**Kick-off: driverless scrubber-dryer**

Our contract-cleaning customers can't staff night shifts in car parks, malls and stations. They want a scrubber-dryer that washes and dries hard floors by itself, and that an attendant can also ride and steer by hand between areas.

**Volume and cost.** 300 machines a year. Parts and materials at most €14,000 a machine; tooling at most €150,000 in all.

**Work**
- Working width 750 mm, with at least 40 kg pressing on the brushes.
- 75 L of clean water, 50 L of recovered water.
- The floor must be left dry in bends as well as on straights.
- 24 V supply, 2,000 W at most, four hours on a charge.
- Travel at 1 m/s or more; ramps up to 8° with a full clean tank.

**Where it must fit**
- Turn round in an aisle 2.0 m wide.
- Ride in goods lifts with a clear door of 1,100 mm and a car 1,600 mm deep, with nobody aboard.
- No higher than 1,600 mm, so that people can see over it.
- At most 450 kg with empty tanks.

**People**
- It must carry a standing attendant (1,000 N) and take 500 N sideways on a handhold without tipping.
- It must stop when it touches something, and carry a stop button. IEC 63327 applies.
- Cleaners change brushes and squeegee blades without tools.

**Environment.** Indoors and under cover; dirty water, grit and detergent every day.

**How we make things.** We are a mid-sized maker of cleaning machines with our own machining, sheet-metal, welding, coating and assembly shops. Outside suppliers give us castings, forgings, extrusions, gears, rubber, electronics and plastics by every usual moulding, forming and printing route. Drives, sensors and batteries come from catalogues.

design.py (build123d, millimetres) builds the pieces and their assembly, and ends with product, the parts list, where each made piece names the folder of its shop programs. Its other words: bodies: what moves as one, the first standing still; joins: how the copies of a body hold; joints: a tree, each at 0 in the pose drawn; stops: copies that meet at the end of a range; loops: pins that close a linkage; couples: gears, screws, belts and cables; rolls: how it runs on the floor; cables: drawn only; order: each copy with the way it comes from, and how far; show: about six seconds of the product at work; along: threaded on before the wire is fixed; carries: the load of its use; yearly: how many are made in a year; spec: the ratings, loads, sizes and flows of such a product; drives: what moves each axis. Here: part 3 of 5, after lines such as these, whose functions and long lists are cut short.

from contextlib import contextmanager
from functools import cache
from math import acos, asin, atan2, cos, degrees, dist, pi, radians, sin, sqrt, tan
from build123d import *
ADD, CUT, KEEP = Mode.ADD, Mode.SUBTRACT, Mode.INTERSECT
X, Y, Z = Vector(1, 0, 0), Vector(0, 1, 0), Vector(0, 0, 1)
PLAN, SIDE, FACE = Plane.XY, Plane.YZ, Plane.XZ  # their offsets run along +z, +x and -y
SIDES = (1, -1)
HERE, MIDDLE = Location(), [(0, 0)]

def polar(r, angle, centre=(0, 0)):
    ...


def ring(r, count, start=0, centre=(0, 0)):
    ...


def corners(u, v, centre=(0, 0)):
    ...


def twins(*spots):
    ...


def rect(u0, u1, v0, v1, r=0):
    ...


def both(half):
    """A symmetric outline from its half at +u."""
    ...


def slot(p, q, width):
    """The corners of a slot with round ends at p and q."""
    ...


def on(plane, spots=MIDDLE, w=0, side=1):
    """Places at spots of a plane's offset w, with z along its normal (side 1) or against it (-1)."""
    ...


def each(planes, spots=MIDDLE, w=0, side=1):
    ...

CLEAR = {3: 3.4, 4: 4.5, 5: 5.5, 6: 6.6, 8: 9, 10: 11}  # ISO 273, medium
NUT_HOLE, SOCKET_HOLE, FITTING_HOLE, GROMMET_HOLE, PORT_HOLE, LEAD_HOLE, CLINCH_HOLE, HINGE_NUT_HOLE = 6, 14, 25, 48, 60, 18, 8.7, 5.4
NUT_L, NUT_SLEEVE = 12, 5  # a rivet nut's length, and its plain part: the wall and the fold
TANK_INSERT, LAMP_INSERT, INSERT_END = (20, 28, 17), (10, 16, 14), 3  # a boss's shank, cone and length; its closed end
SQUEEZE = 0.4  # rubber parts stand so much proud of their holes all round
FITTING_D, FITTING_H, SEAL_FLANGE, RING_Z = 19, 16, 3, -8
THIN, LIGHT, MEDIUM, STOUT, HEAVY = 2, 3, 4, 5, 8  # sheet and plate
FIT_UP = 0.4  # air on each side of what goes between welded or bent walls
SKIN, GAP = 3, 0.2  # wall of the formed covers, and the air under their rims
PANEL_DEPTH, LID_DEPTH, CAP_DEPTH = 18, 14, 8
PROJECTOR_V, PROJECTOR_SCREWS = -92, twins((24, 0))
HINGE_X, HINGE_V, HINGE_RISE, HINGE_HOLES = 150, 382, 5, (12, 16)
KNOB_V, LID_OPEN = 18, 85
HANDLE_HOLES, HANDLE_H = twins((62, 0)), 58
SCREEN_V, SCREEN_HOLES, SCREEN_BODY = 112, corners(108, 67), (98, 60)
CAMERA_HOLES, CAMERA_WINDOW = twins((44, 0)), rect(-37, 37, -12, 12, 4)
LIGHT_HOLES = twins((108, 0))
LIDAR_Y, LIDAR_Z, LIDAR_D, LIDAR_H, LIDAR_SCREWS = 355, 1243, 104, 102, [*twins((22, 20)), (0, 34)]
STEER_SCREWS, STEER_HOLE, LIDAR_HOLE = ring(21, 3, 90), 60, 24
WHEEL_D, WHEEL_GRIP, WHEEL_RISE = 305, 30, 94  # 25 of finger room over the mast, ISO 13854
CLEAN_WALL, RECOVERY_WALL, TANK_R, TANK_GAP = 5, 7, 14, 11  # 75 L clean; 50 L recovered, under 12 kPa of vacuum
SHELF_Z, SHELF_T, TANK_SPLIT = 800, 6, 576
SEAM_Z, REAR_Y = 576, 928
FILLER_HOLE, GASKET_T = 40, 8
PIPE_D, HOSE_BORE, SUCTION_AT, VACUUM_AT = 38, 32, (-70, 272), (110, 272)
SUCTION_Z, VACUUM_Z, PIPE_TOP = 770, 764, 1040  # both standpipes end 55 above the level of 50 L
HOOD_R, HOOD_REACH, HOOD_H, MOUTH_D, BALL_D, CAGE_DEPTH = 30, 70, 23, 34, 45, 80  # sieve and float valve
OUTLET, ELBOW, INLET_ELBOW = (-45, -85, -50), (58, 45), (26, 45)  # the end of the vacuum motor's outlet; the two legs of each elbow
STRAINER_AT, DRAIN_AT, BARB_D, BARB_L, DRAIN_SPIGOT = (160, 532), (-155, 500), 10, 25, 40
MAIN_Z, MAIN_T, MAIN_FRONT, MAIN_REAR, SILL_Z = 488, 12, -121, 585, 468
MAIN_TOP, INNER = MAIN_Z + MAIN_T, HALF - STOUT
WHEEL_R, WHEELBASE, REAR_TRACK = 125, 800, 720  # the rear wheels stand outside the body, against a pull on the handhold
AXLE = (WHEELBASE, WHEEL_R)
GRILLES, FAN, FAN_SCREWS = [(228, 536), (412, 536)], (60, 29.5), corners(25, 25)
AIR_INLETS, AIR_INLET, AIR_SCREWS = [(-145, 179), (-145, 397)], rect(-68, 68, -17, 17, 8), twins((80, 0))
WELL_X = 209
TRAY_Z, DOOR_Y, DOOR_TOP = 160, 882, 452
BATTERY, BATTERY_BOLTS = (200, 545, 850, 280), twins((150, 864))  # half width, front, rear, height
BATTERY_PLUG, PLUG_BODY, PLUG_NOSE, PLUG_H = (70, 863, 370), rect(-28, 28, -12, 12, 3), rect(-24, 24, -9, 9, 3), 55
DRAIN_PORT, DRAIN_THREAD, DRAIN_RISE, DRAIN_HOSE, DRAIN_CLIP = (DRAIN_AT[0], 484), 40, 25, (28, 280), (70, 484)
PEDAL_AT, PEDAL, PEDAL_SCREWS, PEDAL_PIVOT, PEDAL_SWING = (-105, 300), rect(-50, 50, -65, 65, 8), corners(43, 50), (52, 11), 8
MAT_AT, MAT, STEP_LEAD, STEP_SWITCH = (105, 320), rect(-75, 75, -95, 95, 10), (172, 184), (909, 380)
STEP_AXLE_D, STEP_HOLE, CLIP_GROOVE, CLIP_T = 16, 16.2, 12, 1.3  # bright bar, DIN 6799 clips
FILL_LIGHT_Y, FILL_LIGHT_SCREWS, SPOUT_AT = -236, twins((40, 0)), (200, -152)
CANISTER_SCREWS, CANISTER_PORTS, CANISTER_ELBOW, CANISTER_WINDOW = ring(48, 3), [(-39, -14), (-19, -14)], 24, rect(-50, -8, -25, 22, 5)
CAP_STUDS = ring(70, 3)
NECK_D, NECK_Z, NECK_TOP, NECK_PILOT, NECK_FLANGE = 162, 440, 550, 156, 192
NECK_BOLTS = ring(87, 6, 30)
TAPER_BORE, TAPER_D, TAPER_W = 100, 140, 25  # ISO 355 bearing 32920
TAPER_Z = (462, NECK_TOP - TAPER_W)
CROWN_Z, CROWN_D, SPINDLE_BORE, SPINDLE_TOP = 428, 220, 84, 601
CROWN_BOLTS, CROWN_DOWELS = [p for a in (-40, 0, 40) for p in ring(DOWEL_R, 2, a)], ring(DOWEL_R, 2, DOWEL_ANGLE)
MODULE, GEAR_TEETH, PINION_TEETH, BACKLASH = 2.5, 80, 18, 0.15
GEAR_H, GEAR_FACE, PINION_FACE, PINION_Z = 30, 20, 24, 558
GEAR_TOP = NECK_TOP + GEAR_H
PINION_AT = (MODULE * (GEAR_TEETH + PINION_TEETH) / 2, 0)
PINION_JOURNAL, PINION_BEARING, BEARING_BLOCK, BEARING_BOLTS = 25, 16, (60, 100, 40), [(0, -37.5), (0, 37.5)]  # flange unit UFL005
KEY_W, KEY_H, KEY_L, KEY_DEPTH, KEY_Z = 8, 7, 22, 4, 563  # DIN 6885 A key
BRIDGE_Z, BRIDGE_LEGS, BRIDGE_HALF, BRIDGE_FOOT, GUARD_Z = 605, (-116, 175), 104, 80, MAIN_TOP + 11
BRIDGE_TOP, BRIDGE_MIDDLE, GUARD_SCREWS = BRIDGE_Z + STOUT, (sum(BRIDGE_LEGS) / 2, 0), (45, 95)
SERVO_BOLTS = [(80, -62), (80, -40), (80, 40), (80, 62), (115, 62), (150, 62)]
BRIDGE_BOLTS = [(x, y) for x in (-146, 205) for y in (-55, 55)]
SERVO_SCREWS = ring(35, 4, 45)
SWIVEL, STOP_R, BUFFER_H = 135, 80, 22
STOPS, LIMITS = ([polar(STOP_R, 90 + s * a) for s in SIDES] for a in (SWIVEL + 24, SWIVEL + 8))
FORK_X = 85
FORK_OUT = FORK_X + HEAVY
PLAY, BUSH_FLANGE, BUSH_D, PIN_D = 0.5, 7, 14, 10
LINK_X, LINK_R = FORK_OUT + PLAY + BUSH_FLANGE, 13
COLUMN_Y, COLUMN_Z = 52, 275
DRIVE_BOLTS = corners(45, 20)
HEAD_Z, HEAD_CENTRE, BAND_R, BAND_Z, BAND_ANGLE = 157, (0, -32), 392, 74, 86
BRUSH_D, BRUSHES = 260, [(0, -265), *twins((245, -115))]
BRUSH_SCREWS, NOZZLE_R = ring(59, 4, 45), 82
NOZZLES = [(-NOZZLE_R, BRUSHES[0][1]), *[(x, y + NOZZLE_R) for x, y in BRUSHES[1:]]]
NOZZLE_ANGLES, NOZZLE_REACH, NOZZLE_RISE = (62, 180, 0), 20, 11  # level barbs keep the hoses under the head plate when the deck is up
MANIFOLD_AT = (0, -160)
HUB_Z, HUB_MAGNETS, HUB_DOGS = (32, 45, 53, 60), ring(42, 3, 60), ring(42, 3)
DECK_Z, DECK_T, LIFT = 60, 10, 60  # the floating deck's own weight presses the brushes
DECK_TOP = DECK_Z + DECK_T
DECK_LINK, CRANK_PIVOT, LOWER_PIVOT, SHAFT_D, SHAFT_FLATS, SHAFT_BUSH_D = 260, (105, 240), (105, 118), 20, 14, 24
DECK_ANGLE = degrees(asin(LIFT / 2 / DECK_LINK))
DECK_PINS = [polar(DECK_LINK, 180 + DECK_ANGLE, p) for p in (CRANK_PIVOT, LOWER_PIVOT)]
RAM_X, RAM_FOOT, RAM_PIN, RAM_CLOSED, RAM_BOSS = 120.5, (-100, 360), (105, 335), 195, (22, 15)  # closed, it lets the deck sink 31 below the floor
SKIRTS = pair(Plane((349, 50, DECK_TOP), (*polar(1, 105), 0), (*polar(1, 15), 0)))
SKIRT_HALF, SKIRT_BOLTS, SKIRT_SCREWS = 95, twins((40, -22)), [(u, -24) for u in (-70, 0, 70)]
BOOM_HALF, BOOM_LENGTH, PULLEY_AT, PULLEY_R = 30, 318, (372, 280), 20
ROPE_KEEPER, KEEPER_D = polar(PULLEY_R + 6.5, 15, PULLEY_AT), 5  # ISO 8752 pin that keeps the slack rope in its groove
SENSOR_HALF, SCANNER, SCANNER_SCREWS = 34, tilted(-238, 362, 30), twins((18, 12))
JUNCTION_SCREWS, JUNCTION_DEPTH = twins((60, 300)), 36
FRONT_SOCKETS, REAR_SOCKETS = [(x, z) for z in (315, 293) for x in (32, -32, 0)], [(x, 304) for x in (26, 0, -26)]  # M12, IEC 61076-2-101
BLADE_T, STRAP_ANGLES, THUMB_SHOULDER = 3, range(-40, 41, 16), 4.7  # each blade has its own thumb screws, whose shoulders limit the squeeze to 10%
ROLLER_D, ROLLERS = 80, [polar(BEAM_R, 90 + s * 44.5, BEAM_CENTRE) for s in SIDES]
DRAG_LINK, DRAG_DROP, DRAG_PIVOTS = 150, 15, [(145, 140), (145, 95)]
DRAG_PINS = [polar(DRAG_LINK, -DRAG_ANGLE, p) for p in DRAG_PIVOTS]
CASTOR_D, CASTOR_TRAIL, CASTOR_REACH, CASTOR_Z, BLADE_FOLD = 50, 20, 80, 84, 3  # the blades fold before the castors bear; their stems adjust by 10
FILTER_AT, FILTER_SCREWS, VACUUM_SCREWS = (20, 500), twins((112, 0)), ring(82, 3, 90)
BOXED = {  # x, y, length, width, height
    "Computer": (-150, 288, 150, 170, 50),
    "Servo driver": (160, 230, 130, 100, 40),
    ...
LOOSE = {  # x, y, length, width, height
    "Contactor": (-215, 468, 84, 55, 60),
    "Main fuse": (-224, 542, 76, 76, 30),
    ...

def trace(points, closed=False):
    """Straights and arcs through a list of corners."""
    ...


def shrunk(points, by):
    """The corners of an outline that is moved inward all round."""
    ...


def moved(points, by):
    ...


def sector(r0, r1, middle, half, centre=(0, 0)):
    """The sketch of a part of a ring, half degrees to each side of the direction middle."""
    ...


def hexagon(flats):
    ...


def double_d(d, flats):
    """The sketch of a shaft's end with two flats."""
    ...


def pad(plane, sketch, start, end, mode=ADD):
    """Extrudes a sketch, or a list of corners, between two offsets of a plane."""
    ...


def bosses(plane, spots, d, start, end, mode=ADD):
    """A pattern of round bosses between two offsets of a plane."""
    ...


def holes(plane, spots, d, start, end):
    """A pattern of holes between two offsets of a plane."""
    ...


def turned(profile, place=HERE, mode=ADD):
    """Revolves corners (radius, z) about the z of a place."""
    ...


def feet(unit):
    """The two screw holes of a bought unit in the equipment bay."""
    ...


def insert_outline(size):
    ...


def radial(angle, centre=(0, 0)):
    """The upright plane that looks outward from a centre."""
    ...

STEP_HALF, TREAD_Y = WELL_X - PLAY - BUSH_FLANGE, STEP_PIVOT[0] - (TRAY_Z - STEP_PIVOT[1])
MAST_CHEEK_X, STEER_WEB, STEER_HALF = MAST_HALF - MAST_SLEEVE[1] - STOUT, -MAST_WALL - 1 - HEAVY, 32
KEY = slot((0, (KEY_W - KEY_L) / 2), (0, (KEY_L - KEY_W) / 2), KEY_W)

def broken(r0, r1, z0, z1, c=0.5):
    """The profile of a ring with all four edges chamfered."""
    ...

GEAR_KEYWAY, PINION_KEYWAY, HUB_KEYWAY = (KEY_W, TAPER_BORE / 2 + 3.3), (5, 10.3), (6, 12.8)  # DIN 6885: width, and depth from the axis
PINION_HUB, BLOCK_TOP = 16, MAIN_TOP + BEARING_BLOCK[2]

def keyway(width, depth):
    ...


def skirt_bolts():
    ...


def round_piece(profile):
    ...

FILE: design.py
def make_bearing_cup():
    return round_piece([(60.05, 0), *broken(0, TAPER_D / 2, 0, TAPER_W, 1)[1:5], (65.05, TAPER_W)])


def make_bearing_cone():
    """The inner ring with its rollers."""
    bore = broken(TAPER_BORE / 2, 60, 0, TAPER_W, 1)
    return round_piece([bore[0], (60, 0), (65, TAPER_W), *bore[5:]])


def make_pin(d, length):
    return round_piece(rect(0, d / 2, 0, length))


def make_rope_keeper():
    r, length = KEEPER_D / 2, 2 * BOOM_HALF
    return round_piece([(r - 1, 0), (r - 0.5, 0), (r, 1), (r, length - 1), (r - 0.5, length), (r - 1, length)])


def make_blind_nut(d, outside, length):
    return round_piece([(0, -length), (outside / 2, -length), (outside / 2, 0), (d / 2, 0), (d / 2, 1 - length), (0, 1 - length)])


def make_insert(d, size):
    with BuildPart() as boss:
        turned(insert_outline(size))
        holes(PLAN, MIDDLE, d, INSERT_END - size[2], 0)
    return boss.part


def make_rivet_nut():
    return round_piece([(0, -NUT_L), (NUT_HOLE / 2, -NUT_L), (NUT_HOLE / 2, 0), (2.05, 0), (2.05, -NUT_SLEEVE), (2, -NUT_SLEEVE), (2, 1 - NUT_L), (0, 1 - NUT_L)])


def make_thumb_screw():
    tip = -THUMB_SHOULDER - 10
    with BuildPart() as screw:
        turned([(0, tip), (3, tip), (3, -THUMB_SHOULDER), (4, -THUMB_SHOULDER), (4, 0), (9, 0), (9, 8, 1), (0, 8)])
        holes(PLAN, ring(9.6, 10), 3, 0, 8)
    return screw.part


def make_pillar(d, flats, length, stud):
    with BuildPart() as pillar:
        pad(PLAN, hexagon(flats), 0, length)
        bosses(PLAN, MIDDLE, d, -stud, 0, ADD if stud > 0 else CUT)
        holes(PLAN, MIDDLE, d, length - 2.5 * d, length)
    return pillar.part


def make_lock_nut():
    with BuildPart() as nut:
        turned([(TAPER_BORE / 2, 0), (60, 0), (65, 3), (65, 18), (TAPER_BORE / 2, 18)])
        with PolarLocations(65, 4):
            Box(8, 10, 36, mode=CUT)
    return nut.part


def make_key():
    with BuildPart() as key:
        pad(SIDE, KEY, 0, KEY_H)
    return key.part


STUD_H = GAP + PANEL_DEPTH - SKIN - 0.1


def make_ball_stud():
    return round_piece([(0, -10), (2.5, -10), (4.6, -7), (4, -5), (4, 2), (6, 2), (6, STUD_H - 2), (12, STUD_H - 2), (12, STUD_H), (0, STUD_H)])


def make_stud_socket():
    r = SOCKET_HOLE / 2 + SQUEEZE
    return round_piece([(0, -13), (r - 1, -13), (r, -11), (r, 0), (10, 0), (10, 2), (4, 2), (4, -5), (4.7, -7), (4.7, -11), (0, -11)])


def rubber_bush(bore, hole, length, flange):
    """A flanged rubber bush with a retaining bead."""
    r = hole / 2 + SQUEEZE
    return round_piece([(bore / 2, -length), (r - 0.6, -length), (r + 0.8, -8), (r, -7), (r, 0), (flange / 2, 0), (flange / 2 - 1, SEAL_FLANGE), (bore / 2, SEAL_FLANGE)])


def make_grommet():
    return rubber_bush(PIPE_D - 1, GROMMET_HOLE, RECOVERY_WALL + STOUT, 58)


def make_port_grommet():
    return rubber_bush(50, PORT_HOLE, MAIN_T + 1, 70)


def make_lead_grommet():
    return rubber_bush(12, LEAD_HOLE, 9, 24)


def make_tank_seal():
    return rubber_bush(FITTING_D - 0.5, FITTING_HOLE, 10, 31)


def make_hose_cuff():
    r = PIPE_D / 2
    return round_piece([(r - 0.6, -15), (r + 4, -15), (r + 4, 10), (r + 1, 10), (r + 1, 0), (r - 0.6, -1)])


def make_elbow(reach, fall):
    with BuildPart() as elbow:
        with BuildSketch(FACE.offset(-11)):
            Circle(PIPE_D / 2 + 3)
            Circle(PIPE_D / 2 - 0.6, mode=CUT)
        sweep(path=SIDE * trace([(11, 0), (-reach, 0, 25), (-reach, -fall)]))
    return elbow.part


def make_buffer():
    return round_piece([(0, -16), (5, -16), (5, 0), (10, 0), (10, BUFFER_H, 1), (0, BUFFER_H)])


def make_clinch_nut(d, hole, body, height):
    return round_piece([(d / 2, -0.9), (hole / 2, -0.9), (hole / 2, 0), (body / 2, 0), (body / 2, height), (d / 2, height)])


def make_e_clip():
    with BuildPart() as clip:
        turned(rect(CLIP_GROOVE / 2, 11.5, 0, CLIP_T))
        pad(PLAN, [(0, -5.2), (12, -5.2), (12, 5.2), (0, 5.2)], 0, CLIP_T, CUT)
    return clip.part


def make_step_magnet():
    return round_piece([(0, -12), (3, -12), (3, 0), (15.5, 0), (15.5, 6, 1), (0, 6)])


def make_eye_bolt():
    with BuildPart() as bolt:
        turned([(0, -13), (3, -13), (3, 0), (9, 0), (7, 6), (0, 6)])
        with Locations(Location((0, 0, 16), (90, 0, 0))):
            Torus(10, 3)
    return bolt.part


def make_ball_knob():
    with BuildPart() as knob:
        turned([(0, -22), (4, -22), (4, 0), (10, 0), (10, 50), (0, 50)])
        with Locations((0, 0, 66)):
            Sphere(23)
    return knob.part


def make_lid_knob():
    return round_piece([(0, -10), (2, -10), (2, 0), (8, 0), (8, 6), (13, 8), (13, 14, 3), (0, 14)])


def hinge_leaf(side, knuckles):
    with BuildPart() as leaf:
        pad(PLAN, rect(-20, 20, side * 5.5, side * 23, 2), 0, 3)
        for start, end in knuckles:
            bosses(SIDE, [(0, HINGE_RISE)], 9, start, end)
            pad(PLAN, rect(start, end, 0, side * 8), 0.6, 3)
        holes(PLAN, twins((HINGE_HOLES[0], side * HINGE_HOLES[1])), CLEAR[4], 0, 3)
        bosses(SIDE, [(0, HINGE_RISE)], 4, -12, 12, ADD if side > 0 else CUT)
    return leaf.part


def make_hinge_base():
    """Its knuckles carry the lugs that stop the lid."""
    knuckles, stop = [(-18, -8), (8, 18)], Plane(SIDE.location * Location((0, HINGE_RISE, 0), (0, 0, -LID_OPEN)))
    with BuildPart() as base:
        add(hinge_leaf(1, knuckles))
        for ends in knuckles:
            pad(stop, [(0, 3 - HINGE_RISE), (-11, 3 - HINGE_RISE), (-11, 1), (0, 4)], *ends)
    return base.part


def make_hinge_leaf():
    return hinge_leaf(-1, [(-7.9, 7.9)])


def make_handle():
    u = HANDLE_HOLES[0][0]
    with BuildPart() as handle:
        pad(FACE, both([(u + 13, 0), (u + 8, HANDLE_H, 26)]), -11, 11)
        pad(FACE, both([(u - 11, -1), (u - 12, HANDLE_H - 17, 12)]), -11, 11, CUT)
        fillet([e for e in handle.edges() if abs(e.center().Y) > 10 and e.center().Z > 1], 6)
        holes(PLAN, HANDLE_HOLES, CLEAR[6], 0, 8)
        holes(PLAN, HANDLE_HOLES, 11, 8, HANDLE_H)
    return handle.part


# ---------------------------------------------------------------- bought: wheels, drives and brushes

REAR_HUB, WHEEL_WEB, WHEEL_CAP_Z = 48, 46, 54.2


def make_rear_wheel():
    bore = (52 - 0.015) / 2  # M7 for two bearings 6205
    with BuildPart() as wheel:
        turned([(bore, 0), (38, 0), (42, 30), (98, 30), (104, 0), (WHEEL_R, 0, 8), (WHEEL_R, 58, 8), (107, 58), (105, WHEEL_WEB), (38, WHEEL_WEB), (38, REAR_HUB), (bore, REAR_HUB), (bore, REAR_HUB - 15), (23, REAR_HUB - 15), (23, 15), (bore, 15)])
        holes(PLAN, CAP_STUDS, SOCKET_HOLE, 30, WHEEL_WEB)
    return wheel.part


def make_guide_wheel():
    return round_piece([(5.1, 0), (12, 0), (12, 1), (ROLLER_D / 2, 1, 10), (ROLLER_D / 2, 23, 10), (12, 23), (12, 24), (5.1, 24)])


CASTOR_AXLE, CASTOR_RACE, CASTOR_STEM = (CASTOR_TRAIL, CASTOR_D / 2), (57, 65), 95


def make_castor_stem():
    low, high = CASTOR_RACE
    return round_piece([(0, low - 5), (8, low - 5), (8, low - 3.1), (5, low - 3.1), (5, low + 0.1), (18, low + 0.1), (18, high, 3), (5, high), (5, CASTOR_STEM), (0, CASTOR_STEM)])


def make_castor_fork():
    (y, z), top = CASTOR_AXLE, CASTOR_RACE[0]
    with BuildPart() as fork:
        pad(SIDE, [(-13, top), (y - 4, z - 9, 6), (y + 10, z - 6, 6), (13, top)], -12.5, 12.5)
        pad(FACE, rect(-10.2, 10.2, 0, top - LIGHT), -CASTOR_D, CASTOR_D, CUT)
        bosses(PLAN, MIDDLE, 38, top - LIGHT, top)
        bosses(SIDE, [CASTOR_AXLE], 6, -14, 14)
        holes(PLAN, MIDDLE, 10.1, top - LIGHT, top)
    return fork.part


def make_castor_wheel():
    return round_piece([(3.05, -10), (8, -10), (8, -9), (CASTOR_D / 2, -9, 5), (CASTOR_D / 2, 9, 5), (8, 9), (8, 10), (3.05, 10)])


def make_pinion_bearing():
    with BuildPart() as housing:
        pad(PLAN, slot(*BEARING_BOLTS, 22), 0, 8)
        bosses(PLAN, MIDDLE, BEARING_BLOCK[0] - 2, 0, PINION_BEARING - 1)
        holes(PLAN, MIDDLE, 34, 0, PINION_BEARING)
        holes(PLAN, BEARING_BOLTS, 10, 0, 8)
    return housing.part


TRACTION_HALF, SCANNER_HALF = FORK_X - FIT_UP / 2, SENSOR_HALF - LIGHT - FIT_UP / 2


def make_traction_motor():
    """Motor in the wheel's hub, planetary gear at one end, brake and encoder at the other."""
    with BuildPart() as motor:
        turned([(0, -TRACTION_HALF), (65, -TRACTION_HALF, 4), (65, -41), (55, -41), (55, 41), (65, 41), (65, TRACTION_HALF, 4), (0, TRACTION_HALF)])
        pad(FACE, rect(-16, 16, 50, 78, 4), -60, -76)
        for s in SIDES:
            holes(PLAN, DRIVE_BOLTS, 10, s * (TRACTION_HALF - 20), s * TRACTION_HALF)
    return motor.part


def make_drive_wheel():
    return round_piece([(55.05, -40.5), (72, -40.5), (76, -30), (96, -30), (100, -40), (WHEEL_R, -40, 10), (WHEEL_R, 40, 10), (100, 40), (96, 30), (76, 30), (72, 40.5), (55.05, 40.5)])


def make_steering_servo():
    with BuildPart() as servo:
        pad(PLAN, rect(-31, 31, -31, 31, 5), 0, 18)
        turned([(0, -4), (25, -4), (25, 0), (30, 0), (30, 70), (27, 70), (27, 176, 4), (0, 176)])
        pad(PLAN, rect(-30.5, 30.5, -30.5, 30.5, 8), 66, 150)
        pad(FACE, rect(-12, 12, 120, 144, 3), -30, -42)
        holes(PLAN, MIDDLE, 20.1, -4, 15)
        holes(PLAN, SERVO_SCREWS, 5, 0, 12)
    return servo.part


def keyed_shaft(d, key, length, collar, reach):
    """A gearbox's output shaft with its key; its tip, tapped M6, lies at z = 0.5."""
    with BuildPart() as shaft:
        turned([(0, 0.5), (d / 2 - 0.5, 0.5), (d / 2, 1), (d / 2, length), (collar / 2, length), (collar / 2, reach), (0, reach)])
        pad(PLAN, keyway(key[0], key[1] - 0.3), 3, length - 2)
        holes(PLAN, MIDDLE, 6, 0, 17)
    return shaft.part


def make_servo_shaft():
    return keyed_shaft(16, PINION_KEYWAY, PINION_FACE, 20, BRIDGE_TOP + STOUT + 15 - PINION_Z)


def make_brush_motor():
    with BuildPart() as motor:
        turned([(0, -7), (25, -7), (25, 0), (68, 0), (68, 8), (47, 8), (47, 48), (50, 48), (50, 118), (48, 118), (48, 130, 6), (0, 130)])
        holes(PLAN, MIDDLE, 25.1, -7, 15)
        holes(PLAN, BRUSH_SCREWS, CLEAR[6], 0, 8)
    return motor.part


def make_brush_shaft():
    return keyed_shaft(20, HUB_KEYWAY, HUB_Z[3] - HUB_Z[0], 25, DECK_TOP + 15 - HUB_Z[0])


def make_brush():
    r, top = BRUSH_D / 2, HUB_Z[1]
    with BuildPart() as brush:
        turned([(22.2, 28), (66, 28), (62, 0), (r, 0), (r - 8, 28), (r - 4, 28), (r - 4, top, 3), (94, top), (90, top - 6), (74, top - 6), (70, top), (58, top), (58, top - THIN), (22.2, top - THIN)])
        holes(PLAN, HUB_DOGS, 13.4, 28, top)
        holes(PLAN, ring(NOZZLE_R, 8), 12, 0, top)
    return brush.part


def make_brush_keeper():
    with BuildPart() as keeper:
        turned(rect(22.2, 58, HUB_Z[1] - THIN, HUB_Z[1]))
        holes(PLAN, HUB_DOGS, 13.4, 0, HUB_Z[1])
    return keeper.part


def make_actuator():
    """Its rod runs along +x from the eye at the origin; the motor lies toward -y."""
    with BuildPart() as body:
        pad(PLAN, slot((0, 0), (20, 0), 22), -12, 12)
        pad(SIDE, rect(-62, 19, -20, 20, 8), 14, 48)
        pad(SIDE, rect(-16, 16, -16, 16, 8), 48, RAM_CLOSED - 24)
        bosses(SIDE, [(-41, 0)], 38, 48, 140)
        bosses(SIDE, [(-41, 0)], 18, 140, 147)
        holes(SIDE, corners(5, 16.5), 4, 48, RAM_CLOSED)
        holes(SIDE, MIDDLE, 18.1, 50, RAM_CLOSED)
        holes(PLAN, MIDDLE, PIN_D + 0.1, -12, 12)
    return body.part


def make_actuator_rod():
    with BuildPart() as rod:
        bosses(SIDE, MIDDLE, 18, 50 - RAM_CLOSED, 11)
        holes(PLAN, MIDDLE, PIN_D + 0.1, -12, 12)
    return rod.part


def make_steering_sender():
    with BuildPart() as sender:
        turned([(0, -50), (28, -50, 4), (28, 0), (11, 0), (11, 3), (8.05, 3), (8.05, -20), (0, -20)])
        holes(PLAN, STEER_SCREWS, 5, -12, 0)
    return sender.part


def make_steering_shaft():
    with BuildPart() as shaft:
        bosses(PLAN, MIDDLE, 16, STEER_WEB - 20, 5)
        pad(PLAN, double_d(16, 12), 5, 29.5)
        holes(PLAN, MIDDLE, 6, 13, 30)
    return shaft.part


def make_steering_wheel():
    r = (WHEEL_D - WHEEL_GRIP) / 2
    with BuildPart() as wheel:
        turned(rect(r - WHEEL_GRIP / 2, WHEEL_D / 2, WHEEL_RISE - WHEEL_GRIP / 2, WHEEL_RISE + WHEEL_GRIP / 2, 13), Rot(0, 0, -90))
        turned([(0, 5), (38, 5, 3), (45, WHEEL_RISE - 4, 8), (0, WHEEL_RISE - 4)])
        for angle in (-10, 90, 190):
            spoke = Plane((*polar(25, angle), WHEEL_RISE - 25), (*polar(1, angle + 90), 0), (*polar(r - 25, angle), 25))
            pad(spoke, rect(-17, 17, -6, 6, 5), 0, r - 24)
        pad(PLAN, double_d(16.1, 12.1), 5, 30, CUT)
        holes(PLAN, MIDDLE, 24, 30, WHEEL_RISE)
    return wheel.part


# ---------------------------------------------------------------- bought: sensors, lamps and controls


def make_lidar():
    r = LIDAR_D / 2
    with BuildPart() as lidar:
        turned([(0, 0), (r, 0, 3), (r, 24), (r - 3, 25), (r - 3, 78), (r, 79), (r, LIDAR_H, 6), (0, LIDAR_H)])
        holes(PLAN, LIDAR_SCREWS, 4, 0, 9)
    return lidar.part


def make_beacon():
    with BuildPart() as beacon:
        turned([(0, -7), (3, -7), (3, 0), (30, 0), (30, 14), (35, 18), (35, 30), (33, 30), (31, 55, 12), (0, 55)])
        holes(PLAN, ring(39, 10), 11, 14, 30)
    return beacon.part


def make_scanner():
    half = SCANNER_HALF
    with BuildPart() as scanner:
        pad(PLAN, rect(-half, half, -27, 27, 3), 0, 42)
        turned([(0, 42), (27, 42), (27, 50), (25, 50), (21, 92, 3), (0, 92)])
        for s in SIDES:
            holes(SIDE, SCANNER_SCREWS, 4, s * (half - 10), s * half)
    return scanner.part


def make_work_lamp():
    """Its stalk stands on z = 0 and its lens looks along +x."""
    with BuildPart() as lamp:
        turned([(0, -14), (4, -14), (4, 0), (14, 0), (14, 4), (9, 6), (9, 48), (0, 48)])
        turned([(0, -44), (20, -44, 14), (33, 4, 60), (31, 30), (27, 30), (18, 38, 12), (0, 39)], Location((0, 0, 68), (0, 90, 0)))
    return lamp.part


def make_depth_camera():
    with BuildPart() as camera:
        pad(PLAN, rect(-51, 51, -15, 15, 8), 0, 3)
        pad(PLAN, shrunk(CAMERA_WINDOW, 1), -20, 0)
        holes(PLAN, CAMERA_HOLES, CLEAR[4], 0, 3)
        holes(PLAN, twins((25, 0)) + MIDDLE, 13, 1.5, 3)
    return camera.part


def make_radar():
    with BuildPart() as radar:
        pad(PLAN, rect(-42, 42, -15, 15, 5), -16, 0)
    return radar.part

def make_projector():
    with BuildPart() as projector:
        pad(SIDE, [(-32, 0), (34, 0), (30, 6), (-20, 27, 4)], -42, 42)
        pad(PLAN, both([(42, -33, 14), (36, 35, 16)]), 0, 30, KEEP)
        holes(FACE, twins((20, 13)) + [(0, 13)], 13, 22, 40)
        holes(PLAN, PROJECTOR_SCREWS, 4, 0, 9)
    return projector.part


def make_fill_light():
    with BuildPart() as light:
        pad(FACE, both([(62, 0), (58, -48, 14)]), -12, 14)
        holes(FACE, twins((39, -31)), 18, 11, 14)
        holes(PLAN, FILL_LIGHT_SCREWS, 4, -9, 0)
    return light.part


def make_light_bar():
    with BuildPart() as bar:
        pad(PLAN, slot(*LIGHT_HOLES, 16), 0, 3)
        pad(SIDE, both([(7.5, 3), (7, 11, 5)]), -101, 101)
        holes(PLAN, LIGHT_HOLES, CLEAR[4], 0, 3)
    return bar.part


def make_touch_screen():
    u, v = SCREEN_BODY
    with BuildPart() as screen:
        pad(PLAN, rect(-u - 18, u + 18, -v - 15, v + 15, 8), 0, 3)
        pad(PLAN, rect(-u, u, -v, v, 5), -28, 0)
        pad(PLAN, rect(-u, u, -v, v, 2), 2, 3, CUT)
        holes(PLAN, SCREEN_HOLES, CLEAR[4], 0, 3)
    return screen.part


def panel_part(head, bore=0, depth=30):
    """A unit with an M22 x 1 barrel behind the panel at z = 0."""
    return round_piece([(bore / 2, -depth), (11, -depth), (11, 0), *head, (bore / 2, head[-1][1])])


def make_stop_button():
    return panel_part([(15, 0), (15, 10), (13, 10), (13, 20), (20, 22), (20, 32, 4)])


def make_key_switch():
    with BuildPart() as switch:
        add(panel_part([(15, 0), (13, 7)]))
        pad(SIDE, both([(5, 7), (11, 26, 6)]), -1.5, 1.5)
    return switch.part


def make_direction_switch():
    with BuildPart() as switch:
        add(panel_part([(14, 0), (13, 3)]))
        turned([(0, 0), (2, 0), (3, 19, 2), (0, 19)], Location((0, 0, 1), (30, 0, 0)))
    return switch.part


def make_isolator():
    with BuildPart() as switch:
        add(panel_part([(28, 0), (26, 14)]))
        pad(PLAN, slot((-20, 0), (20, 0), 12), 14, 34)
    return switch.part


def make_charging_socket():
    with BuildPart() as socket:
        add(panel_part([(22, 0), (22, 22), (24, 22), (24, 28, 2)]))
        bosses(SIDE, [(-25, 22)], 8, -10, 10)
    return socket.part


def make_drain_cock():
    with BuildPart() as cock:
        add(panel_part([(17, 0), (17, 26), (12, 28), (12, 40)], bore=16, depth=22))
        pad(FACE, slot((0, 14), (34, 14), 12), -15, -23)
    return cock.part


def make_fill_spout():
    with BuildPart() as spout:
        with BuildSketch(PLAN.offset(8)):
            Circle(10)
            Circle(6, mode=CUT)
        sweep(path=SIDE * trace([(0, 8), (0, 28, 14), (44, 28, 16), (44, 56)]))
        add(panel_part([(15, 0), (15, 8)], bore=12, depth=18))
    return spout.part


# ---------------------------------------------------------------- bought: supply, water and air


def make_battery():
    half, front, rear, height = BATTERY
    with BuildPart() as battery:
        pad(PLAN, rect(-half, half, front, rear, 8), 0, height)
        pad(PLAN, rect(-170, 170, rear - 10, rear + 26, 5), 0, 8)
        holes(PLAN, BATTERY_BOLTS, CLEAR[8], 0, 8)
        socket = Plane(BATTERY_PLUG).offset(-TRAY_Z - HEAVY)
        pad(socket, shrunk(PLUG_BODY, -2), -PLUG_H, 0)
        pad(socket, PLUG_NOSE, -25, 0, CUT)
    return battery.part


def make_battery_plug():
    with BuildPart() as body:
        pad(PLAN, PLUG_BODY, 0, PLUG_H)
        pad(PLAN, shrunk(PLUG_NOSE, -0.02), -24, 0)  # the grip of its sprung contacts
    return body.part


FOOT_T = 4


def make_unit(name):
    """A bought unit of the equipment bay: a case on a foot plate, finned if it is electronic."""
    length, width, height = (BOXED | LOOSE)[name][2:]
    u, v = length / 2 - 13, width / 2
    with BuildPart() as unit:
        pad(PLAN, rect(-length / 2, length / 2, -v, v, 4), 0, FOOT_T)
        if "pump" in name:
            bosses(SIDE, [(0, height / 2 + 1)], height - 4, -u, 10)
            pad(PLAN, rect(10, u, -v + 1, v - 1, 8), FOOT_T, height)
        else:
            pad(PLAN, rect(-u, u, -v + 1, v - 1, 3 if name in BOXED else 12), FOOT_T, height)
        if name in BOXED:
            for x, _ in twins(*[(x, 0) for x in range(24, int(u) - 3, 8)]):
                pad(PLAN, rect(x - 2, x + 2, -v, v), height - 8, height, CUT)
            pad(PLAN, rect(-16, 16, 6 - v, v - 6, 2), height, height + 4)
        if "can" in name:
            bosses(PLAN, MIDDLE, 42, height, height + 16)
        holes(PLAN, feet((0, 0, length)), CLEAR[5], 0, FOOT_T)
    return unit.part


def make_junction_box():
    with BuildPart() as box:
        pad(FACE, rect(-68, 68, 282, 326, 4), 0, FOOT_T)
        pad(FACE, rect(-50, 50, 282, 326, 4), FOOT_T, JUNCTION_DEPTH - 6)
        bosses(FACE, FRONT_SOCKETS, 12, FOOT_T, JUNCTION_DEPTH)
        bosses(FACE, REAR_SOCKETS, 12, -6, 0)
        holes(FACE, JUNCTION_SCREWS, CLEAR[5], 0, FOOT_T)
    return box.part


def make_fan():
    """Its foam collar lies on the electronics box."""
    size, depth = FAN
    with BuildPart() as fan:
        pad(PLAN, rect(-size / 2, size / 2, -size / 2, size / 2, 4), 0, depth)
        for k in range(7):
            pad(PLAN, sector(13, size / 2 - 1.5, k * 360 / 7, 21), 0, depth, CUT)
        holes(PLAN, FAN_SCREWS, 4, 0, 10)
    return fan.part


def make_air_filter():
    with BuildPart() as frame:
        pad(PLAN, rect(-88, 88, -24, 24, 6), 0, FOOT_T)
        pad(PLAN, shrunk(AIR_INLET, -4), FOOT_T, 12)
        for v in (-12, -4, 4, 12):
            pad(PLAN, slot((-60, v), (60, v), 6), 0, 12, CUT)
        holes(PLAN, AIR_SCREWS, CLEAR[5], 0, FOOT_T)
    return frame.part


def make_pedal_base():
    v, w = PEDAL_PIVOT
    with BuildPart() as base:
        pad(PLAN, PEDAL, 0, FOOT_T)
        for s in SIDES:
            pad(SIDE, [(v - 9, FOOT_T), (v + 9, FOOT_T), (v + 6, w + 6, 4), (v - 6, w + 6, 4)], *sorted((s * 33.1, s * 37)))
        bosses(SIDE, [PEDAL_PIVOT], 5, -35, 35)
        holes(PLAN, PEDAL_SCREWS, CLEAR[4], 0, FOOT_T)
    return base.part


def make_pedal():
    with BuildPart() as treadle:
        pad(SIDE, slot(PEDAL_PIVOT, polar(105, 180 - PEDAL_SWING, PEDAL_PIVOT), 2 * (PEDAL_PIVOT[1] - FOOT_T) - 0.1), -33, 33)
        holes(SIDE, [PEDAL_PIVOT], 5.1, -33, 33)
    return treadle.part


def make_step_mat():
    with BuildPart() as mat:
        pad(PLAN, MAT, 0, MEDIUM)
        for v in range(-75, 76, 15):
            pad(PLAN, slot((-62, v), (62, v), 5), LIGHT, MEDIUM, CUT)
    return mat.part


HANGER_T = 7


def make_vacuum_motor():
    """The pipe slides in an O-ring in its inlet, so the seal holds when the tank's floor moves."""
    socket = collar(SHELF_Z - SHELF_T - VACUUM_Z)[2:]
    with BuildPart() as motor:
        turned([(0, -165), (46, -165, 8), (46, -88), (72, -82, 6), (72, -HANGER_T), (90, -HANGER_T), (90, 0), *socket, (16, socket[-1][1]), (16, -50), (0, -50)])
        bosses(FACE, [OUTLET[::2]], PIPE_D, 0, -OUTLET[1])
        holes(FACE, [OUTLET[::2]], 33, -10, -OUTLET[1])
        holes(SIDE, [(0, OUTLET[2])], 30, OUTLET[0], 0)
        holes(PLAN, VACUUM_SCREWS, CLEAR[6], -HANGER_T, 0)
    return motor.part


def make_filter_bank():
    with BuildPart() as bank_of_three:
        pad(PLAN, rect(-122, 122, -34, 34, 8), -HANGER_T, 0)
        pad(PLAN, rect(-102, 102, -33, 33, 20), -36, -HANGER_T)
        for x in (-68, 0, 68):
            turned([(0, -160), (27, -160, 14), (31, -36), (0, -36)], Pos(x, 0))
        holes(PLAN, FILTER_SCREWS, CLEAR[6], -HANGER_T, 0)
    return bank_of_three.part


def make_mesh_filter():
    with BuildPart() as canister:
        turned([(0, 0), (63, 0), (63, 62), (67, 62), (67, 70), (40, 80, 90), (0, 81)])
        bosses(PLAN, CANISTER_PORTS, 16, -CANISTER_ELBOW - 8, 0)
        for u, v in CANISTER_PORTS:
            bosses(FACE, [(u, -CANISTER_ELBOW)], BARB_D, -v, -v - 8 - BARB_L)
        holes(PLAN, CANISTER_SCREWS, 6, 0, 12)
    return canister.part


def collar(length):
    """The bore of a push-on collar with its O-ring groove, from the pipe's end down."""
    r, groove, z = PIPE_D / 2 + 0.2, PIPE_D / 2 + 2.05, RING_Z
    return [(17, 2), (17, 0), (r, 0), (r, z + 1.7), (groove, z + 1.7), (groove, z - 1.7), (r, z - 1.7), (r, -length)]


def make_collar_ring():
    """O-ring 37 x 2.5, squeezed 18% on the pipe."""
    with BuildPart() as cord, Locations((0, 0, RING_Z)):
        Torus(20, 1.25)
    return cord.part


def hood(depth, slots, width):
    """A collar on a standpipe, a closed head that leads to -x, and a downward mouth over a slotted can."""
    can, r = Plane((-HOOD_REACH, 0, 0)), HOOD_R
    with BuildPart() as body:
        pad(PLAN, slot((0, 0), (-HOOD_REACH, 0), 2 * r), 0, HOOD_H)
        bosses(PLAN, MIDDLE, 50, -20, 0)
        turned([(0, -depth), (r, -depth), (r, 0), (r - THIN, 0), (r - THIN, THIN - depth), (0, THIN - depth)], can.location)
        pad(PLAN, slot((0, 0), (-HOOD_REACH, 0), 2 * (r - THIN)), THIN, HOOD_H - THIN, CUT)
        turned([(0, -20), (0, THIN), *collar(20)], mode=CUT)
        holes(can, MIDDLE, MOUTH_D, 0, THIN)
        for angle in slots:
            pad(radial(angle, (-HOOD_REACH, 0)), rect(-width / 2, width / 2, THIN - depth, -4), r - 6, r + 1, CUT)
    return body.part


def make_sieve():
    """Turns the dirty water down into a basket that stands on the tank's floor; its slots face the side wall."""
    return hood(PIPE_TOP - SHELF_Z - RECOVERY_WALL - 1, range(100, 261, 10), 3)


def make_float_valve():
    """Rising water lifts the ball against the mouth; the cage's windows look away from the sieve."""
    return hood(CAGE_DEPTH, range(-80, 81, 40), 14)


def make_float_ball():
    with BuildPart() as ball:
        Sphere(BALL_D / 2)
    return ball.part


def push_in():
    """The barbed shank and flange of a part that is pushed into a tank seal; z = 0 is the tank's outside."""
    r = FITTING_D / 2
    return [(r - 0.5, -13), (r + 0.7, -10.2), (r, -10.2), (r, SEAL_FLANGE), (14, SEAL_FLANGE), (14, SEAL_FLANGE + 2)]


def make_fitting(barb):
    bore = barb / 2 - 1.2
    return round_piece([(bore, -13), *push_in(), (barb / 2, SEAL_FLANGE + 2), (barb / 2, FITTING_H), (bore, FITTING_H)])


def make_strainer():
    """Its slots of 0.8 begin 25 above the tank's floor, clear of the sludge."""
    bore, end = BARB_D / 2 - 1, SEAL_FLANGE + 2 + BARB_L
    with BuildPart() as strainer:
        turned([(0, -100), (9, -100), *push_in(), (BARB_D / 2, SEAL_FLANGE + 2), (BARB_D / 2, end), (bore, end), (bore, 0), (7.5, -4), (7.5, -98), (0, -98)])
        with Locations((0, 0, -63)), PolarLocations(8, 16):
            Box(4, 0.8, 62, mode=CUT)
    return strainer.part


def make_drain_spigot():
    r = HOSE_BORE / 2
    return round_piece([(r, 0), (28, 0), (28, 4), (PIPE_D / 2, 6), (PIPE_D / 2, DRAIN_SPIGOT), (r, DRAIN_SPIGOT)])


def make_drain_elbow():
    """It swivels in its bulkhead thread; its outlet looks along +x."""
    with BuildPart() as elbow:
        turned([(0, -36), (PIPE_D / 2, -36), (PIPE_D / 2, -12), (DRAIN_THREAD / 2, -12), (DRAIN_THREAD / 2, 0), (25, 0), (25, 3), (21, 3), (21, DRAIN_RISE + 19, 2), (0, DRAIN_RISE + 19)])
        bosses(SIDE, [(0, DRAIN_RISE)], HOSE_BORE + 1, 0, DRAIN_HOSE[0] + 25)
        holes(SIDE, [(0, DRAIN_RISE)], HOSE_BORE - 3, 0, DRAIN_HOSE[0] + 25)
        holes(PLAN, MIDDLE, HOSE_BORE, -36, DRAIN_RISE + 16)
    return elbow.part


def make_drain_hose():
    """Stowed, with its pinch cap shut; it stretches to 0.8 m to reach a gully."""
    (start, end), r = DRAIN_HOSE, PIPE_D / 2
    folds = [(r - 1.5 * (k % 2), z) for k, z in enumerate(range(start + 30, end - 70, 5))]
    return round_piece([(HOSE_BORE / 2, start), (r, start), *folds, (r, end - 68), (r, end - 18), (r + 1, end - 18), (r + 1, end, 3), (0, end), (0, end - 6), (HOSE_BORE / 2, end - 6)])


def make_hose_holder():
    r = PIPE_D / 2 - SQUEEZE
    with BuildPart() as clip:
        pad(SIDE, sector(r, r + 2.5, -90, 125, (0, DRAIN_RISE)), -8, 8)
        pad(PLAN, rect(-20, 8, -8, 8, 2), 0, LIGHT)
        pad(PLAN, rect(-8, 8, -5, 5), LIGHT, DRAIN_RISE - r - 0.5)
        holes(PLAN, [(-14, 0)], CLEAR[4], 0, LIGHT)
    return clip.part


def make_level_sensor(length):
    return round_piece([(0, -length), (9, -length), (9, 25 - length), (4, 25 - length), (4, -13), *push_in(), (12, FITTING_H), (0, FITTING_H)])


def make_filler_cap():
    r = FILLER_HOLE / 2 + 2 * SQUEEZE
    return round_piece([(0, -10), (r - 2, -10), (r + 0.8, -6), (r, -CLEAN_WALL), (r, 0), (30, 0), (30, 4), (19, 5), (18, 24, 4), (0, 24)])


def make_nozzle():
    """Its elbow swivels on the threaded stem; the barb looks along +x."""
    with BuildPart() as nozzle:
        turned([(0, -HEAVY), (4, -HEAVY), (4, 0), (8, 0), (8, 6), (5, 6), (5, NOZZLE_RISE + 4), (0, NOZZLE_RISE + 4)])
        bosses(SIDE, [(0, NOZZLE_RISE)], 5, 0, NOZZLE_REACH)
        holes(PLAN, MIDDLE, 3, -HEAVY, NOZZLE_RISE + 2)
        holes(SIDE, [(0, NOZZLE_RISE)], 3.2, 0, NOZZLE_REACH)
    return nozzle.part


def make_manifold():
    return round_piece([(0, -HEAVY), (4, -HEAVY), (4, 0), (12, 0), (12, 30, 3), (0, 30)])


def make_pilot_lamp():
    return panel_part([(14, 0), (14, 3), (11, 3), (10, 8, 4)], depth=16)


def make_air_switch():
    return round_piece([(0, -10), (3.95, -10), (3.95, 0), (11, 0), (11, 12, 2), (0, 12)])


# ---------------------------------------------------------------- where each copy goes, in the order of assembly

# Every screw without a lock nut goes in with medium thread locker
PLACES, BODIES, JOINS, ORDER = {}, {"chassis": []}, [], []
benches = [ORDER]


def enter(piece, places, body="chassis"):
    """Lists copies of a piece on a body, and gives their names."""
    known = PLACES.setdefault(piece, [])
    places = [p.location if isinstance(p, Plane) else p for p in (places if isinstance(places, list) else [places])]
    names = [f"{piece}-{len(known) + k + 1}" for k in range(len(places))]
    known.extend(places)
    BODIES.setdefault(body, []).extend(names)
    return names


def put(names, way, travel):
    benches[-1].append({"put": names, "path": way} if isinstance(way, list) else {"put": names, "from": way, "travel": travel})


def join(names, others, kind):
    """Joins each copy to its own partner, or all to one."""
    JOINS.extend([a, b, kind] for a, b in zip(names, others * len(names) if len(others) == 1 else others))


def fit(piece, places, body="chassis", way=None, travel=60, **joins):
    """Puts copies in from a way, or else each along its own z; a keyword names a join and lists the partners."""
    names, ways = enter(piece, places, body), {}
    for name, place in zip(names, PLACES[piece][-len(names):]):
        ways.setdefault(tuple(round(v, 5) + 0 for v in Plane(place).z_dir) if way is None else None, []).append(name)
    for own, some in ways.items():
        put(some, own or way, travel)
    for kind, others in joins.items():
        join(names, others, kind)
    return names


def weld(piece, place, body, way, *others):
    name = fit(piece, place, body, way, 300)
    for other in others:
        join(name, [other], "weld")  # MIG fillets


def flanks(spots, x, side=1):
    """Places at (y, z) spots on both sides of the machine, looking outward (side 1) or inward (-1)."""
    return [place for s in SIDES for place in on(SIDE, spots, s * x, s * side)]


def plates(x, t=HEAVY):
    """The places of two plates whose inner faces lie at +x and -x."""
    return [Pos(x, 0), Pos(-x - t, 0)]


def lever(x, pivot, angle=0):
    return SIDE.location * Location((*pivot, x), (0, 0, angle))


@contextmanager
def bench(name, way, travel=400):
    """What is fitted inside is built aside, and then goes in as one."""
    benches.append([])
    yield
    steps = benches.pop()
    ORDER.append({"group": name, "steps": steps})
    put([f"@{name}"], way, travel)


def mount(piece, planes, spots, cover, body="chassis"):
    """Screws flanged units onto a plastic wall, into rivet nuts."""
    fit("Rivet nut", each(planes, spots), body, crimp=[cover])
    names = fit(piece, planes, body)
    fit("Button screw M4x12", each(planes, spots, 3), body)
    return names


def fasten_cover(places, length, body="chassis"):
    """Screws whose large washers spread their load on a plastic wall."""
    fit("Cover washer", places, body)
    fit(f"Button screw M6x{length}", [p * Pos(0, 0, 1.6) for p in places], body)


def seal_in(piece, places, tank, travel=60):
    """Pushes fittings into a tank's wall through rubber seals."""
    fit(piece, places, travel=travel, press=fit("Tank seal", places, press=tank))


def push_on(piece, place, pipe, *inside):
    """Pushes a collar with its O-ring onto a pipe."""
    cord = enter(f"{piece} ring", place)
    body = enter(piece, place)
    put([*body, *cord, *inside], Plane(place).z_dir, 350)
    join(pipe + body, cord, "press")


def pivots(length, places, body):
    """Shoulder screws in a heavy plate, each locked by a thin nut behind it."""
    fit(f"Shoulder screw 10x{length}", places, body, travel=length + 20)
    fit("Thin nut M8", [p * Location((0, 0, -length - HEAVY), (180, 0, 0)) for p in places], body, travel=8)


def retain(places, body, d):
    """A large washer and a screw in a shaft's end."""
    fit(f"Washer M{d}", places, body, travel=20)
    fit(f"Button screw M{d}x16", [p * Pos(0, 0, 2) for p in places], body, travel=20)


LINK_XS = (LINK_X, -LINK_X - HEAVY)
PIN_X = FORK_OUT + 16

# 1. Chassis
fit("Main plate", Pos(0, 0, MAIN_Z))
weld("Bulkhead", HERE, "chassis", -Z, "Main plate-1")
for place, s in zip(plates(WELL_X), SIDES):
    weld("Well plate", place, "chassis", X * s, "Bulkhead-1")
weld("Battery tray", Pos(0, 0, TRAY_Z), "chassis", Y, "Well plate-1", "Well plate-2")
weld("Rear shelf", Pos(0, 0, SEAM_Z - STOUT), "chassis", Z, "Well plate-1", "Well plate-2")
weld("Left side plate", HERE, "chassis", X, "Main plate-1", "Bulkhead-1", "Rear shelf-1", "Well plate-1")
weld("Right side plate", HERE, "chassis", -X, "Main plate-1", "Bulkhead-1", "Rear shelf-1", "Well plate-2")
AXLES = flanks([AXLE], WELL_X + HEAVY)
fit("Stub axle", AXLES, travel=120)
fit("Axle nut", flanks([AXLE], WELL_X, -1), travel=30)
fit("Limit switch", flanks([STEP_SWITCH], STEP_HALF + 46.5, -1))  # one for each channel of the stop circuit; they see the folded step
fit("Switch nut", flanks([STEP_SWITCH], WELL_X, -1))

# 2. Swivel: two taper roller bearings back to back, preloaded by the lock nut through the gear's hub
TAPERS = on(PLAN, w=TAPER_Z[0] + TAPER_W, side=-1) + on(PLAN, w=TAPER_Z[1])
with bench("swivel", -Z, 200):
    fit("Neck", HERE)
    for place, s in zip(TAPERS, (-1, 1)):
        fit("Swivel bearing cup", place, way=Z * s, travel=80, press=["Neck-1"])
    with bench("spindle", -Z, 200):
        fit("Spindle", HERE, "head")
        fit("Swivel bearing cone", TAPERS[0], "head", Z, 160, press=["Spindle-1"])
    fit("Swivel bearing cone", TAPERS[1], "head", travel=100)
    fit("Swivel seal", Pos(0, 0, NECK_Z), way=-Z, press=["Neck-1"])
    fit("Spindle liner", HERE, "head", travel=200, press=["Spindle-1"])
fit("Cap screw M8x25", on(PLAN, NECK_BOLTS, MAIN_TOP))
fit("Key", Pos(TAPER_BORE / 2 - KEY_DEPTH, 0, KEY_Z), "head", X, 20)
fit("Swivel gear", Pos(0, 0, NECK_TOP), "head", travel=80)
fit("Lock nut", Pos(0, 0, GEAR_TOP), "head")
fit("Buffer", Pos(0, STOP_R, GEAR_TOP), "head")  # its edge comes 2 under an inductive limit switch at 136 degrees, and it meets a stop screw at 146
PINION_PLACE = Location((*PINION_AT, PINION_Z), (0, 0, 180 / PINION_TEETH))
fit("Bearing block", Pos(*PINION_AT, MAIN_TOP), way=-Y, travel=200)
put(enter("Pinion bearing", Pos(*PINION_AT, BLOCK_TOP)) + enter("Pinion bearing ring", Pos(*PINION_AT, BLOCK_TOP + 1), "pinion"), -Y, 200)
fit("Cap screw M8x60", on(PLAN, moved(BEARING_BOLTS, PINION_AT), BLOCK_TOP + 8), travel=80)  # tightened once the backlash is set
with bench("servo bridge", Z):
    fit("Servo bridge", HERE)
    fit("Cap screw M10x20", on(PLAN, STOPS, BRIDGE_Z, -1))
    fit("Nut M10", on(PLAN, STOPS, BRIDGE_TOP))
    fit("Limit switch", on(PLAN, LIMITS, GEAR_TOP + BUFFER_H + 2))
    fit("Switch nut", on(PLAN, LIMITS, BRIDGE_TOP))
fit("Button screw M8x16", on(PLAN, BRIDGE_BOLTS, MAIN_TOP + STOUT))
with bench("steering drive", Z):
    fit("Servo plate", Pos(0, 0, BRIDGE_TOP))
    put(enter("Steering servo", Pos(*PINION_AT, BRIDGE_TOP + STOUT)) + enter("Servo shaft", PINION_PLACE, "pinion"), Z, 80)
    fit("Button screw M5x12", on(PLAN, moved(SERVO_SCREWS, PINION_AT), BRIDGE_TOP, -1))
    fit("Pinion", PINION_PLACE, "pinion", -Z)
fit("Button screw M5x10", on(PLAN, SERVO_BOLTS, BRIDGE_TOP + STOUT))
fit("Gear guard", [Location((*BRIDGE_MIDDLE, 0), (0, 0, angle)) for angle in (0, 180)], travel=120)
fit("Button screw M5x10", on(PLAN, corners(*GUARD_SCREWS, BRIDGE_MIDDLE), BRIDGE_TOP + THIN))

# 3. Head frame and drive wheel
fit("Dowel", on(PLAN, CROWN_DOWELS, CROWN_Z + 1), "head", -Z, press=["Spindle-1"])
with bench("head frame", -Z):
    fit("Crown", Pos(0, 0, CROWN_Z), "head")
    for place in plates(FORK_X):
        weld("Fork plate", place, "head", -Z, "Crown-1")
    weld("Actuator boss", lever(FORK_OUT, RAM_FOOT), "head", X, "Fork plate-1")
    weld("Front web", Pos(0, STOUT - COLUMN_Y), "head", -Y, "Crown-1", "Fork plate-1", "Fork plate-2")
    weld("Rear web", Pos(0, COLUMN_Y), "head", Y, "Crown-1", "Fork plate-1", "Fork plate-2")
    weld("Boom", HERE, "head", Y, "Rear web-1")
    for place, s in zip(plates(BOOM_HALF - LIGHT, LIGHT), SIDES):
        weld("Boom ear", place, "head", X * s, "Boom-1")
    weld("Sensor bracket", HERE, "head", -Y, "Front web-1")
    weld("Head plate", Pos(0, 0, HEAD_Z), "head", -Z, "Fork plate-1", "Fork plate-2")  # from above only beside the wheel drive's screws
    join(["Boom ear-1", "Boom ear-2"], fit("Rope keeper", lever(-BOOM_HALF, ROPE_KEEPER), "head", travel=80), "press")
fit("Cap screw M8x20", on(PLAN, CROWN_BOLTS, CROWN_Z, -1), "head")
fit("Junction box", Pos(0, -COLUMN_Y), "head", -Y, 300)
fit("Button screw M5x10", on(FACE, JUNCTION_SCREWS, COLUMN_Y + FOOT_T), "head")
put(enter("Traction motor", lever(0, (0, WHEEL_R)), "head") + enter("Drive wheel", lever(0, (0, WHEEL_R)), "drive wheel"), -Z, 260)
fit("Button screw M10x25", flanks(moved(DRIVE_BOLTS, (0, WHEEL_R)), FORK_OUT), "head", travel=30)

# 4. Brush deck on its parallel links: its own weight presses the brushes down
fit("Shaft bush", flanks([CRANK_PIVOT], FORK_OUT + BUSH_FLANGE, -1)[:1], "head", X, press=["Fork plate-1"])
fit("Shaft bush", flanks([CRANK_PIVOT], FORK_OUT + BUSH_FLANGE, -1)[1:], "head", -X, press=["Fork plate-2"])
fit("Cross shaft", lever(0, CRANK_PIVOT), "lift crank", travel=250)
for piece, x, s in zip(("Lift crank", "Lift arm"), LINK_XS, SIDES):
    with bench(piece.lower(), X * s, 40):
        arm = fit(piece, lever(x, CRANK_PIVOT), "lift crank")
        fit("Pivot bush", on(SIDE, DECK_PINS[:1], s * (FORK_OUT + PLAY), s), "lift crank", X * -s, press=arm)
retain(flanks([CRANK_PIVOT], LINK_X + HEAVY), "lift crank", 8)


def bushed_link(piece, body, x, s, ends, angle):
    with bench(body, X * s, 20):
        bar = fit(piece, lever(x, ends[0], angle), body)
        fit("Pivot bush", on(SIDE, ends, s * (FORK_OUT + PLAY), s), body, X * -s, press=bar)


DECK_LINKS, BRUSH_BODIES = ("left deck link", "right deck link"), ("middle brush", "left brush", "right brush")
with bench("brush deck", -Z):
    fit("Deck plate", Pos(0, 0, DECK_Z), "deck")
    for place in plates(FORK_X):
        weld("Deck lug", place, "deck", Z, "Deck plate-1")
    for body, x, s in zip(DECK_LINKS, LINK_XS, SIDES):
        bushed_link("Deck link", body, x, s, [LOWER_PIVOT, DECK_PINS[1]], 180 + DECK_ANGLE)
    pivots(16, flanks(DECK_PINS[1:], PIN_X), "deck")
    fit("Nozzle", [Location((*p, DECK_TOP), (0, 0, a)) for p, a in zip(NOZZLES, NOZZLE_ANGLES)], "deck")
    fit("Manifold", Pos(*MANIFOLD_AT, DECK_TOP), "deck")
    for centre, body in zip(BRUSHES, BRUSH_BODIES):
        axis = Plane((*centre, 0))
        put(enter("Brush motor", axis.offset(DECK_TOP), "deck") + enter("Brush shaft", axis.offset(HUB_Z[0]), body), Z, 80)
        fit("Cap screw M6x16", on(axis, BRUSH_SCREWS, DECK_TOP + 8), "deck")
        with bench(f"{body} hub", -Z, 60):
            hub = fit("Brush hub", axis, body)
            magnets = fit("Magnet", on(axis, HUB_MAGNETS, HUB_Z[1]), body, glue=hub)
            fit("Cap screw M8x10", on(axis, HUB_DOGS, HUB_Z[1], -1), body)  # their heads drive the brush
        retain(on(axis, w=HUB_Z[0], side=-1), body, 6)
        keeper = enter("Brush keeper", axis, body)
        put(enter("Brush", axis, body) + keeper, -Z, 60)
        join(magnets, keeper, "magnet")
    SKIRT_SEATS = [SKIRTS[0], Plane(SKIRTS[1].origin, -SKIRTS[1].x_dir, SKIRTS[1].z_dir)]
    fit("Skirt holder", SKIRT_SEATS, "deck", Z)
    fit("Button screw M5x10", on(PLAN, skirt_bolts(), DECK_TOP + THIN), "deck")
    fit("Skirt", each(SKIRT_SEATS, w=THIN), "deck")
    fit("Skirt strap", each(SKIRT_SEATS, w=THIN + BLADE_T), "deck")
    fit("Button screw M4x12", each(SKIRT_SEATS, SKIRT_SCREWS, 2 * THIN + BLADE_T), "deck")
    fit("Nut M4", each(SKIRT_SEATS, SKIRT_SCREWS, side=-1), "deck", travel=8)
pivots(16, flanks(DECK_PINS[:1], PIN_X), "deck")
pivots(16, flanks([LOWER_PIVOT], PIN_X), "head")

# 5. Squeegee on four drag links
DRAG_LINKS = {f"{side} {level} drag link": (x, s, pivot, pin) for side, x, s in zip(("left", "right"), LINK_XS, SIDES) for level, pivot, pin in zip(("upper", "lower"), DRAG_PIVOTS, DRAG_PINS)}
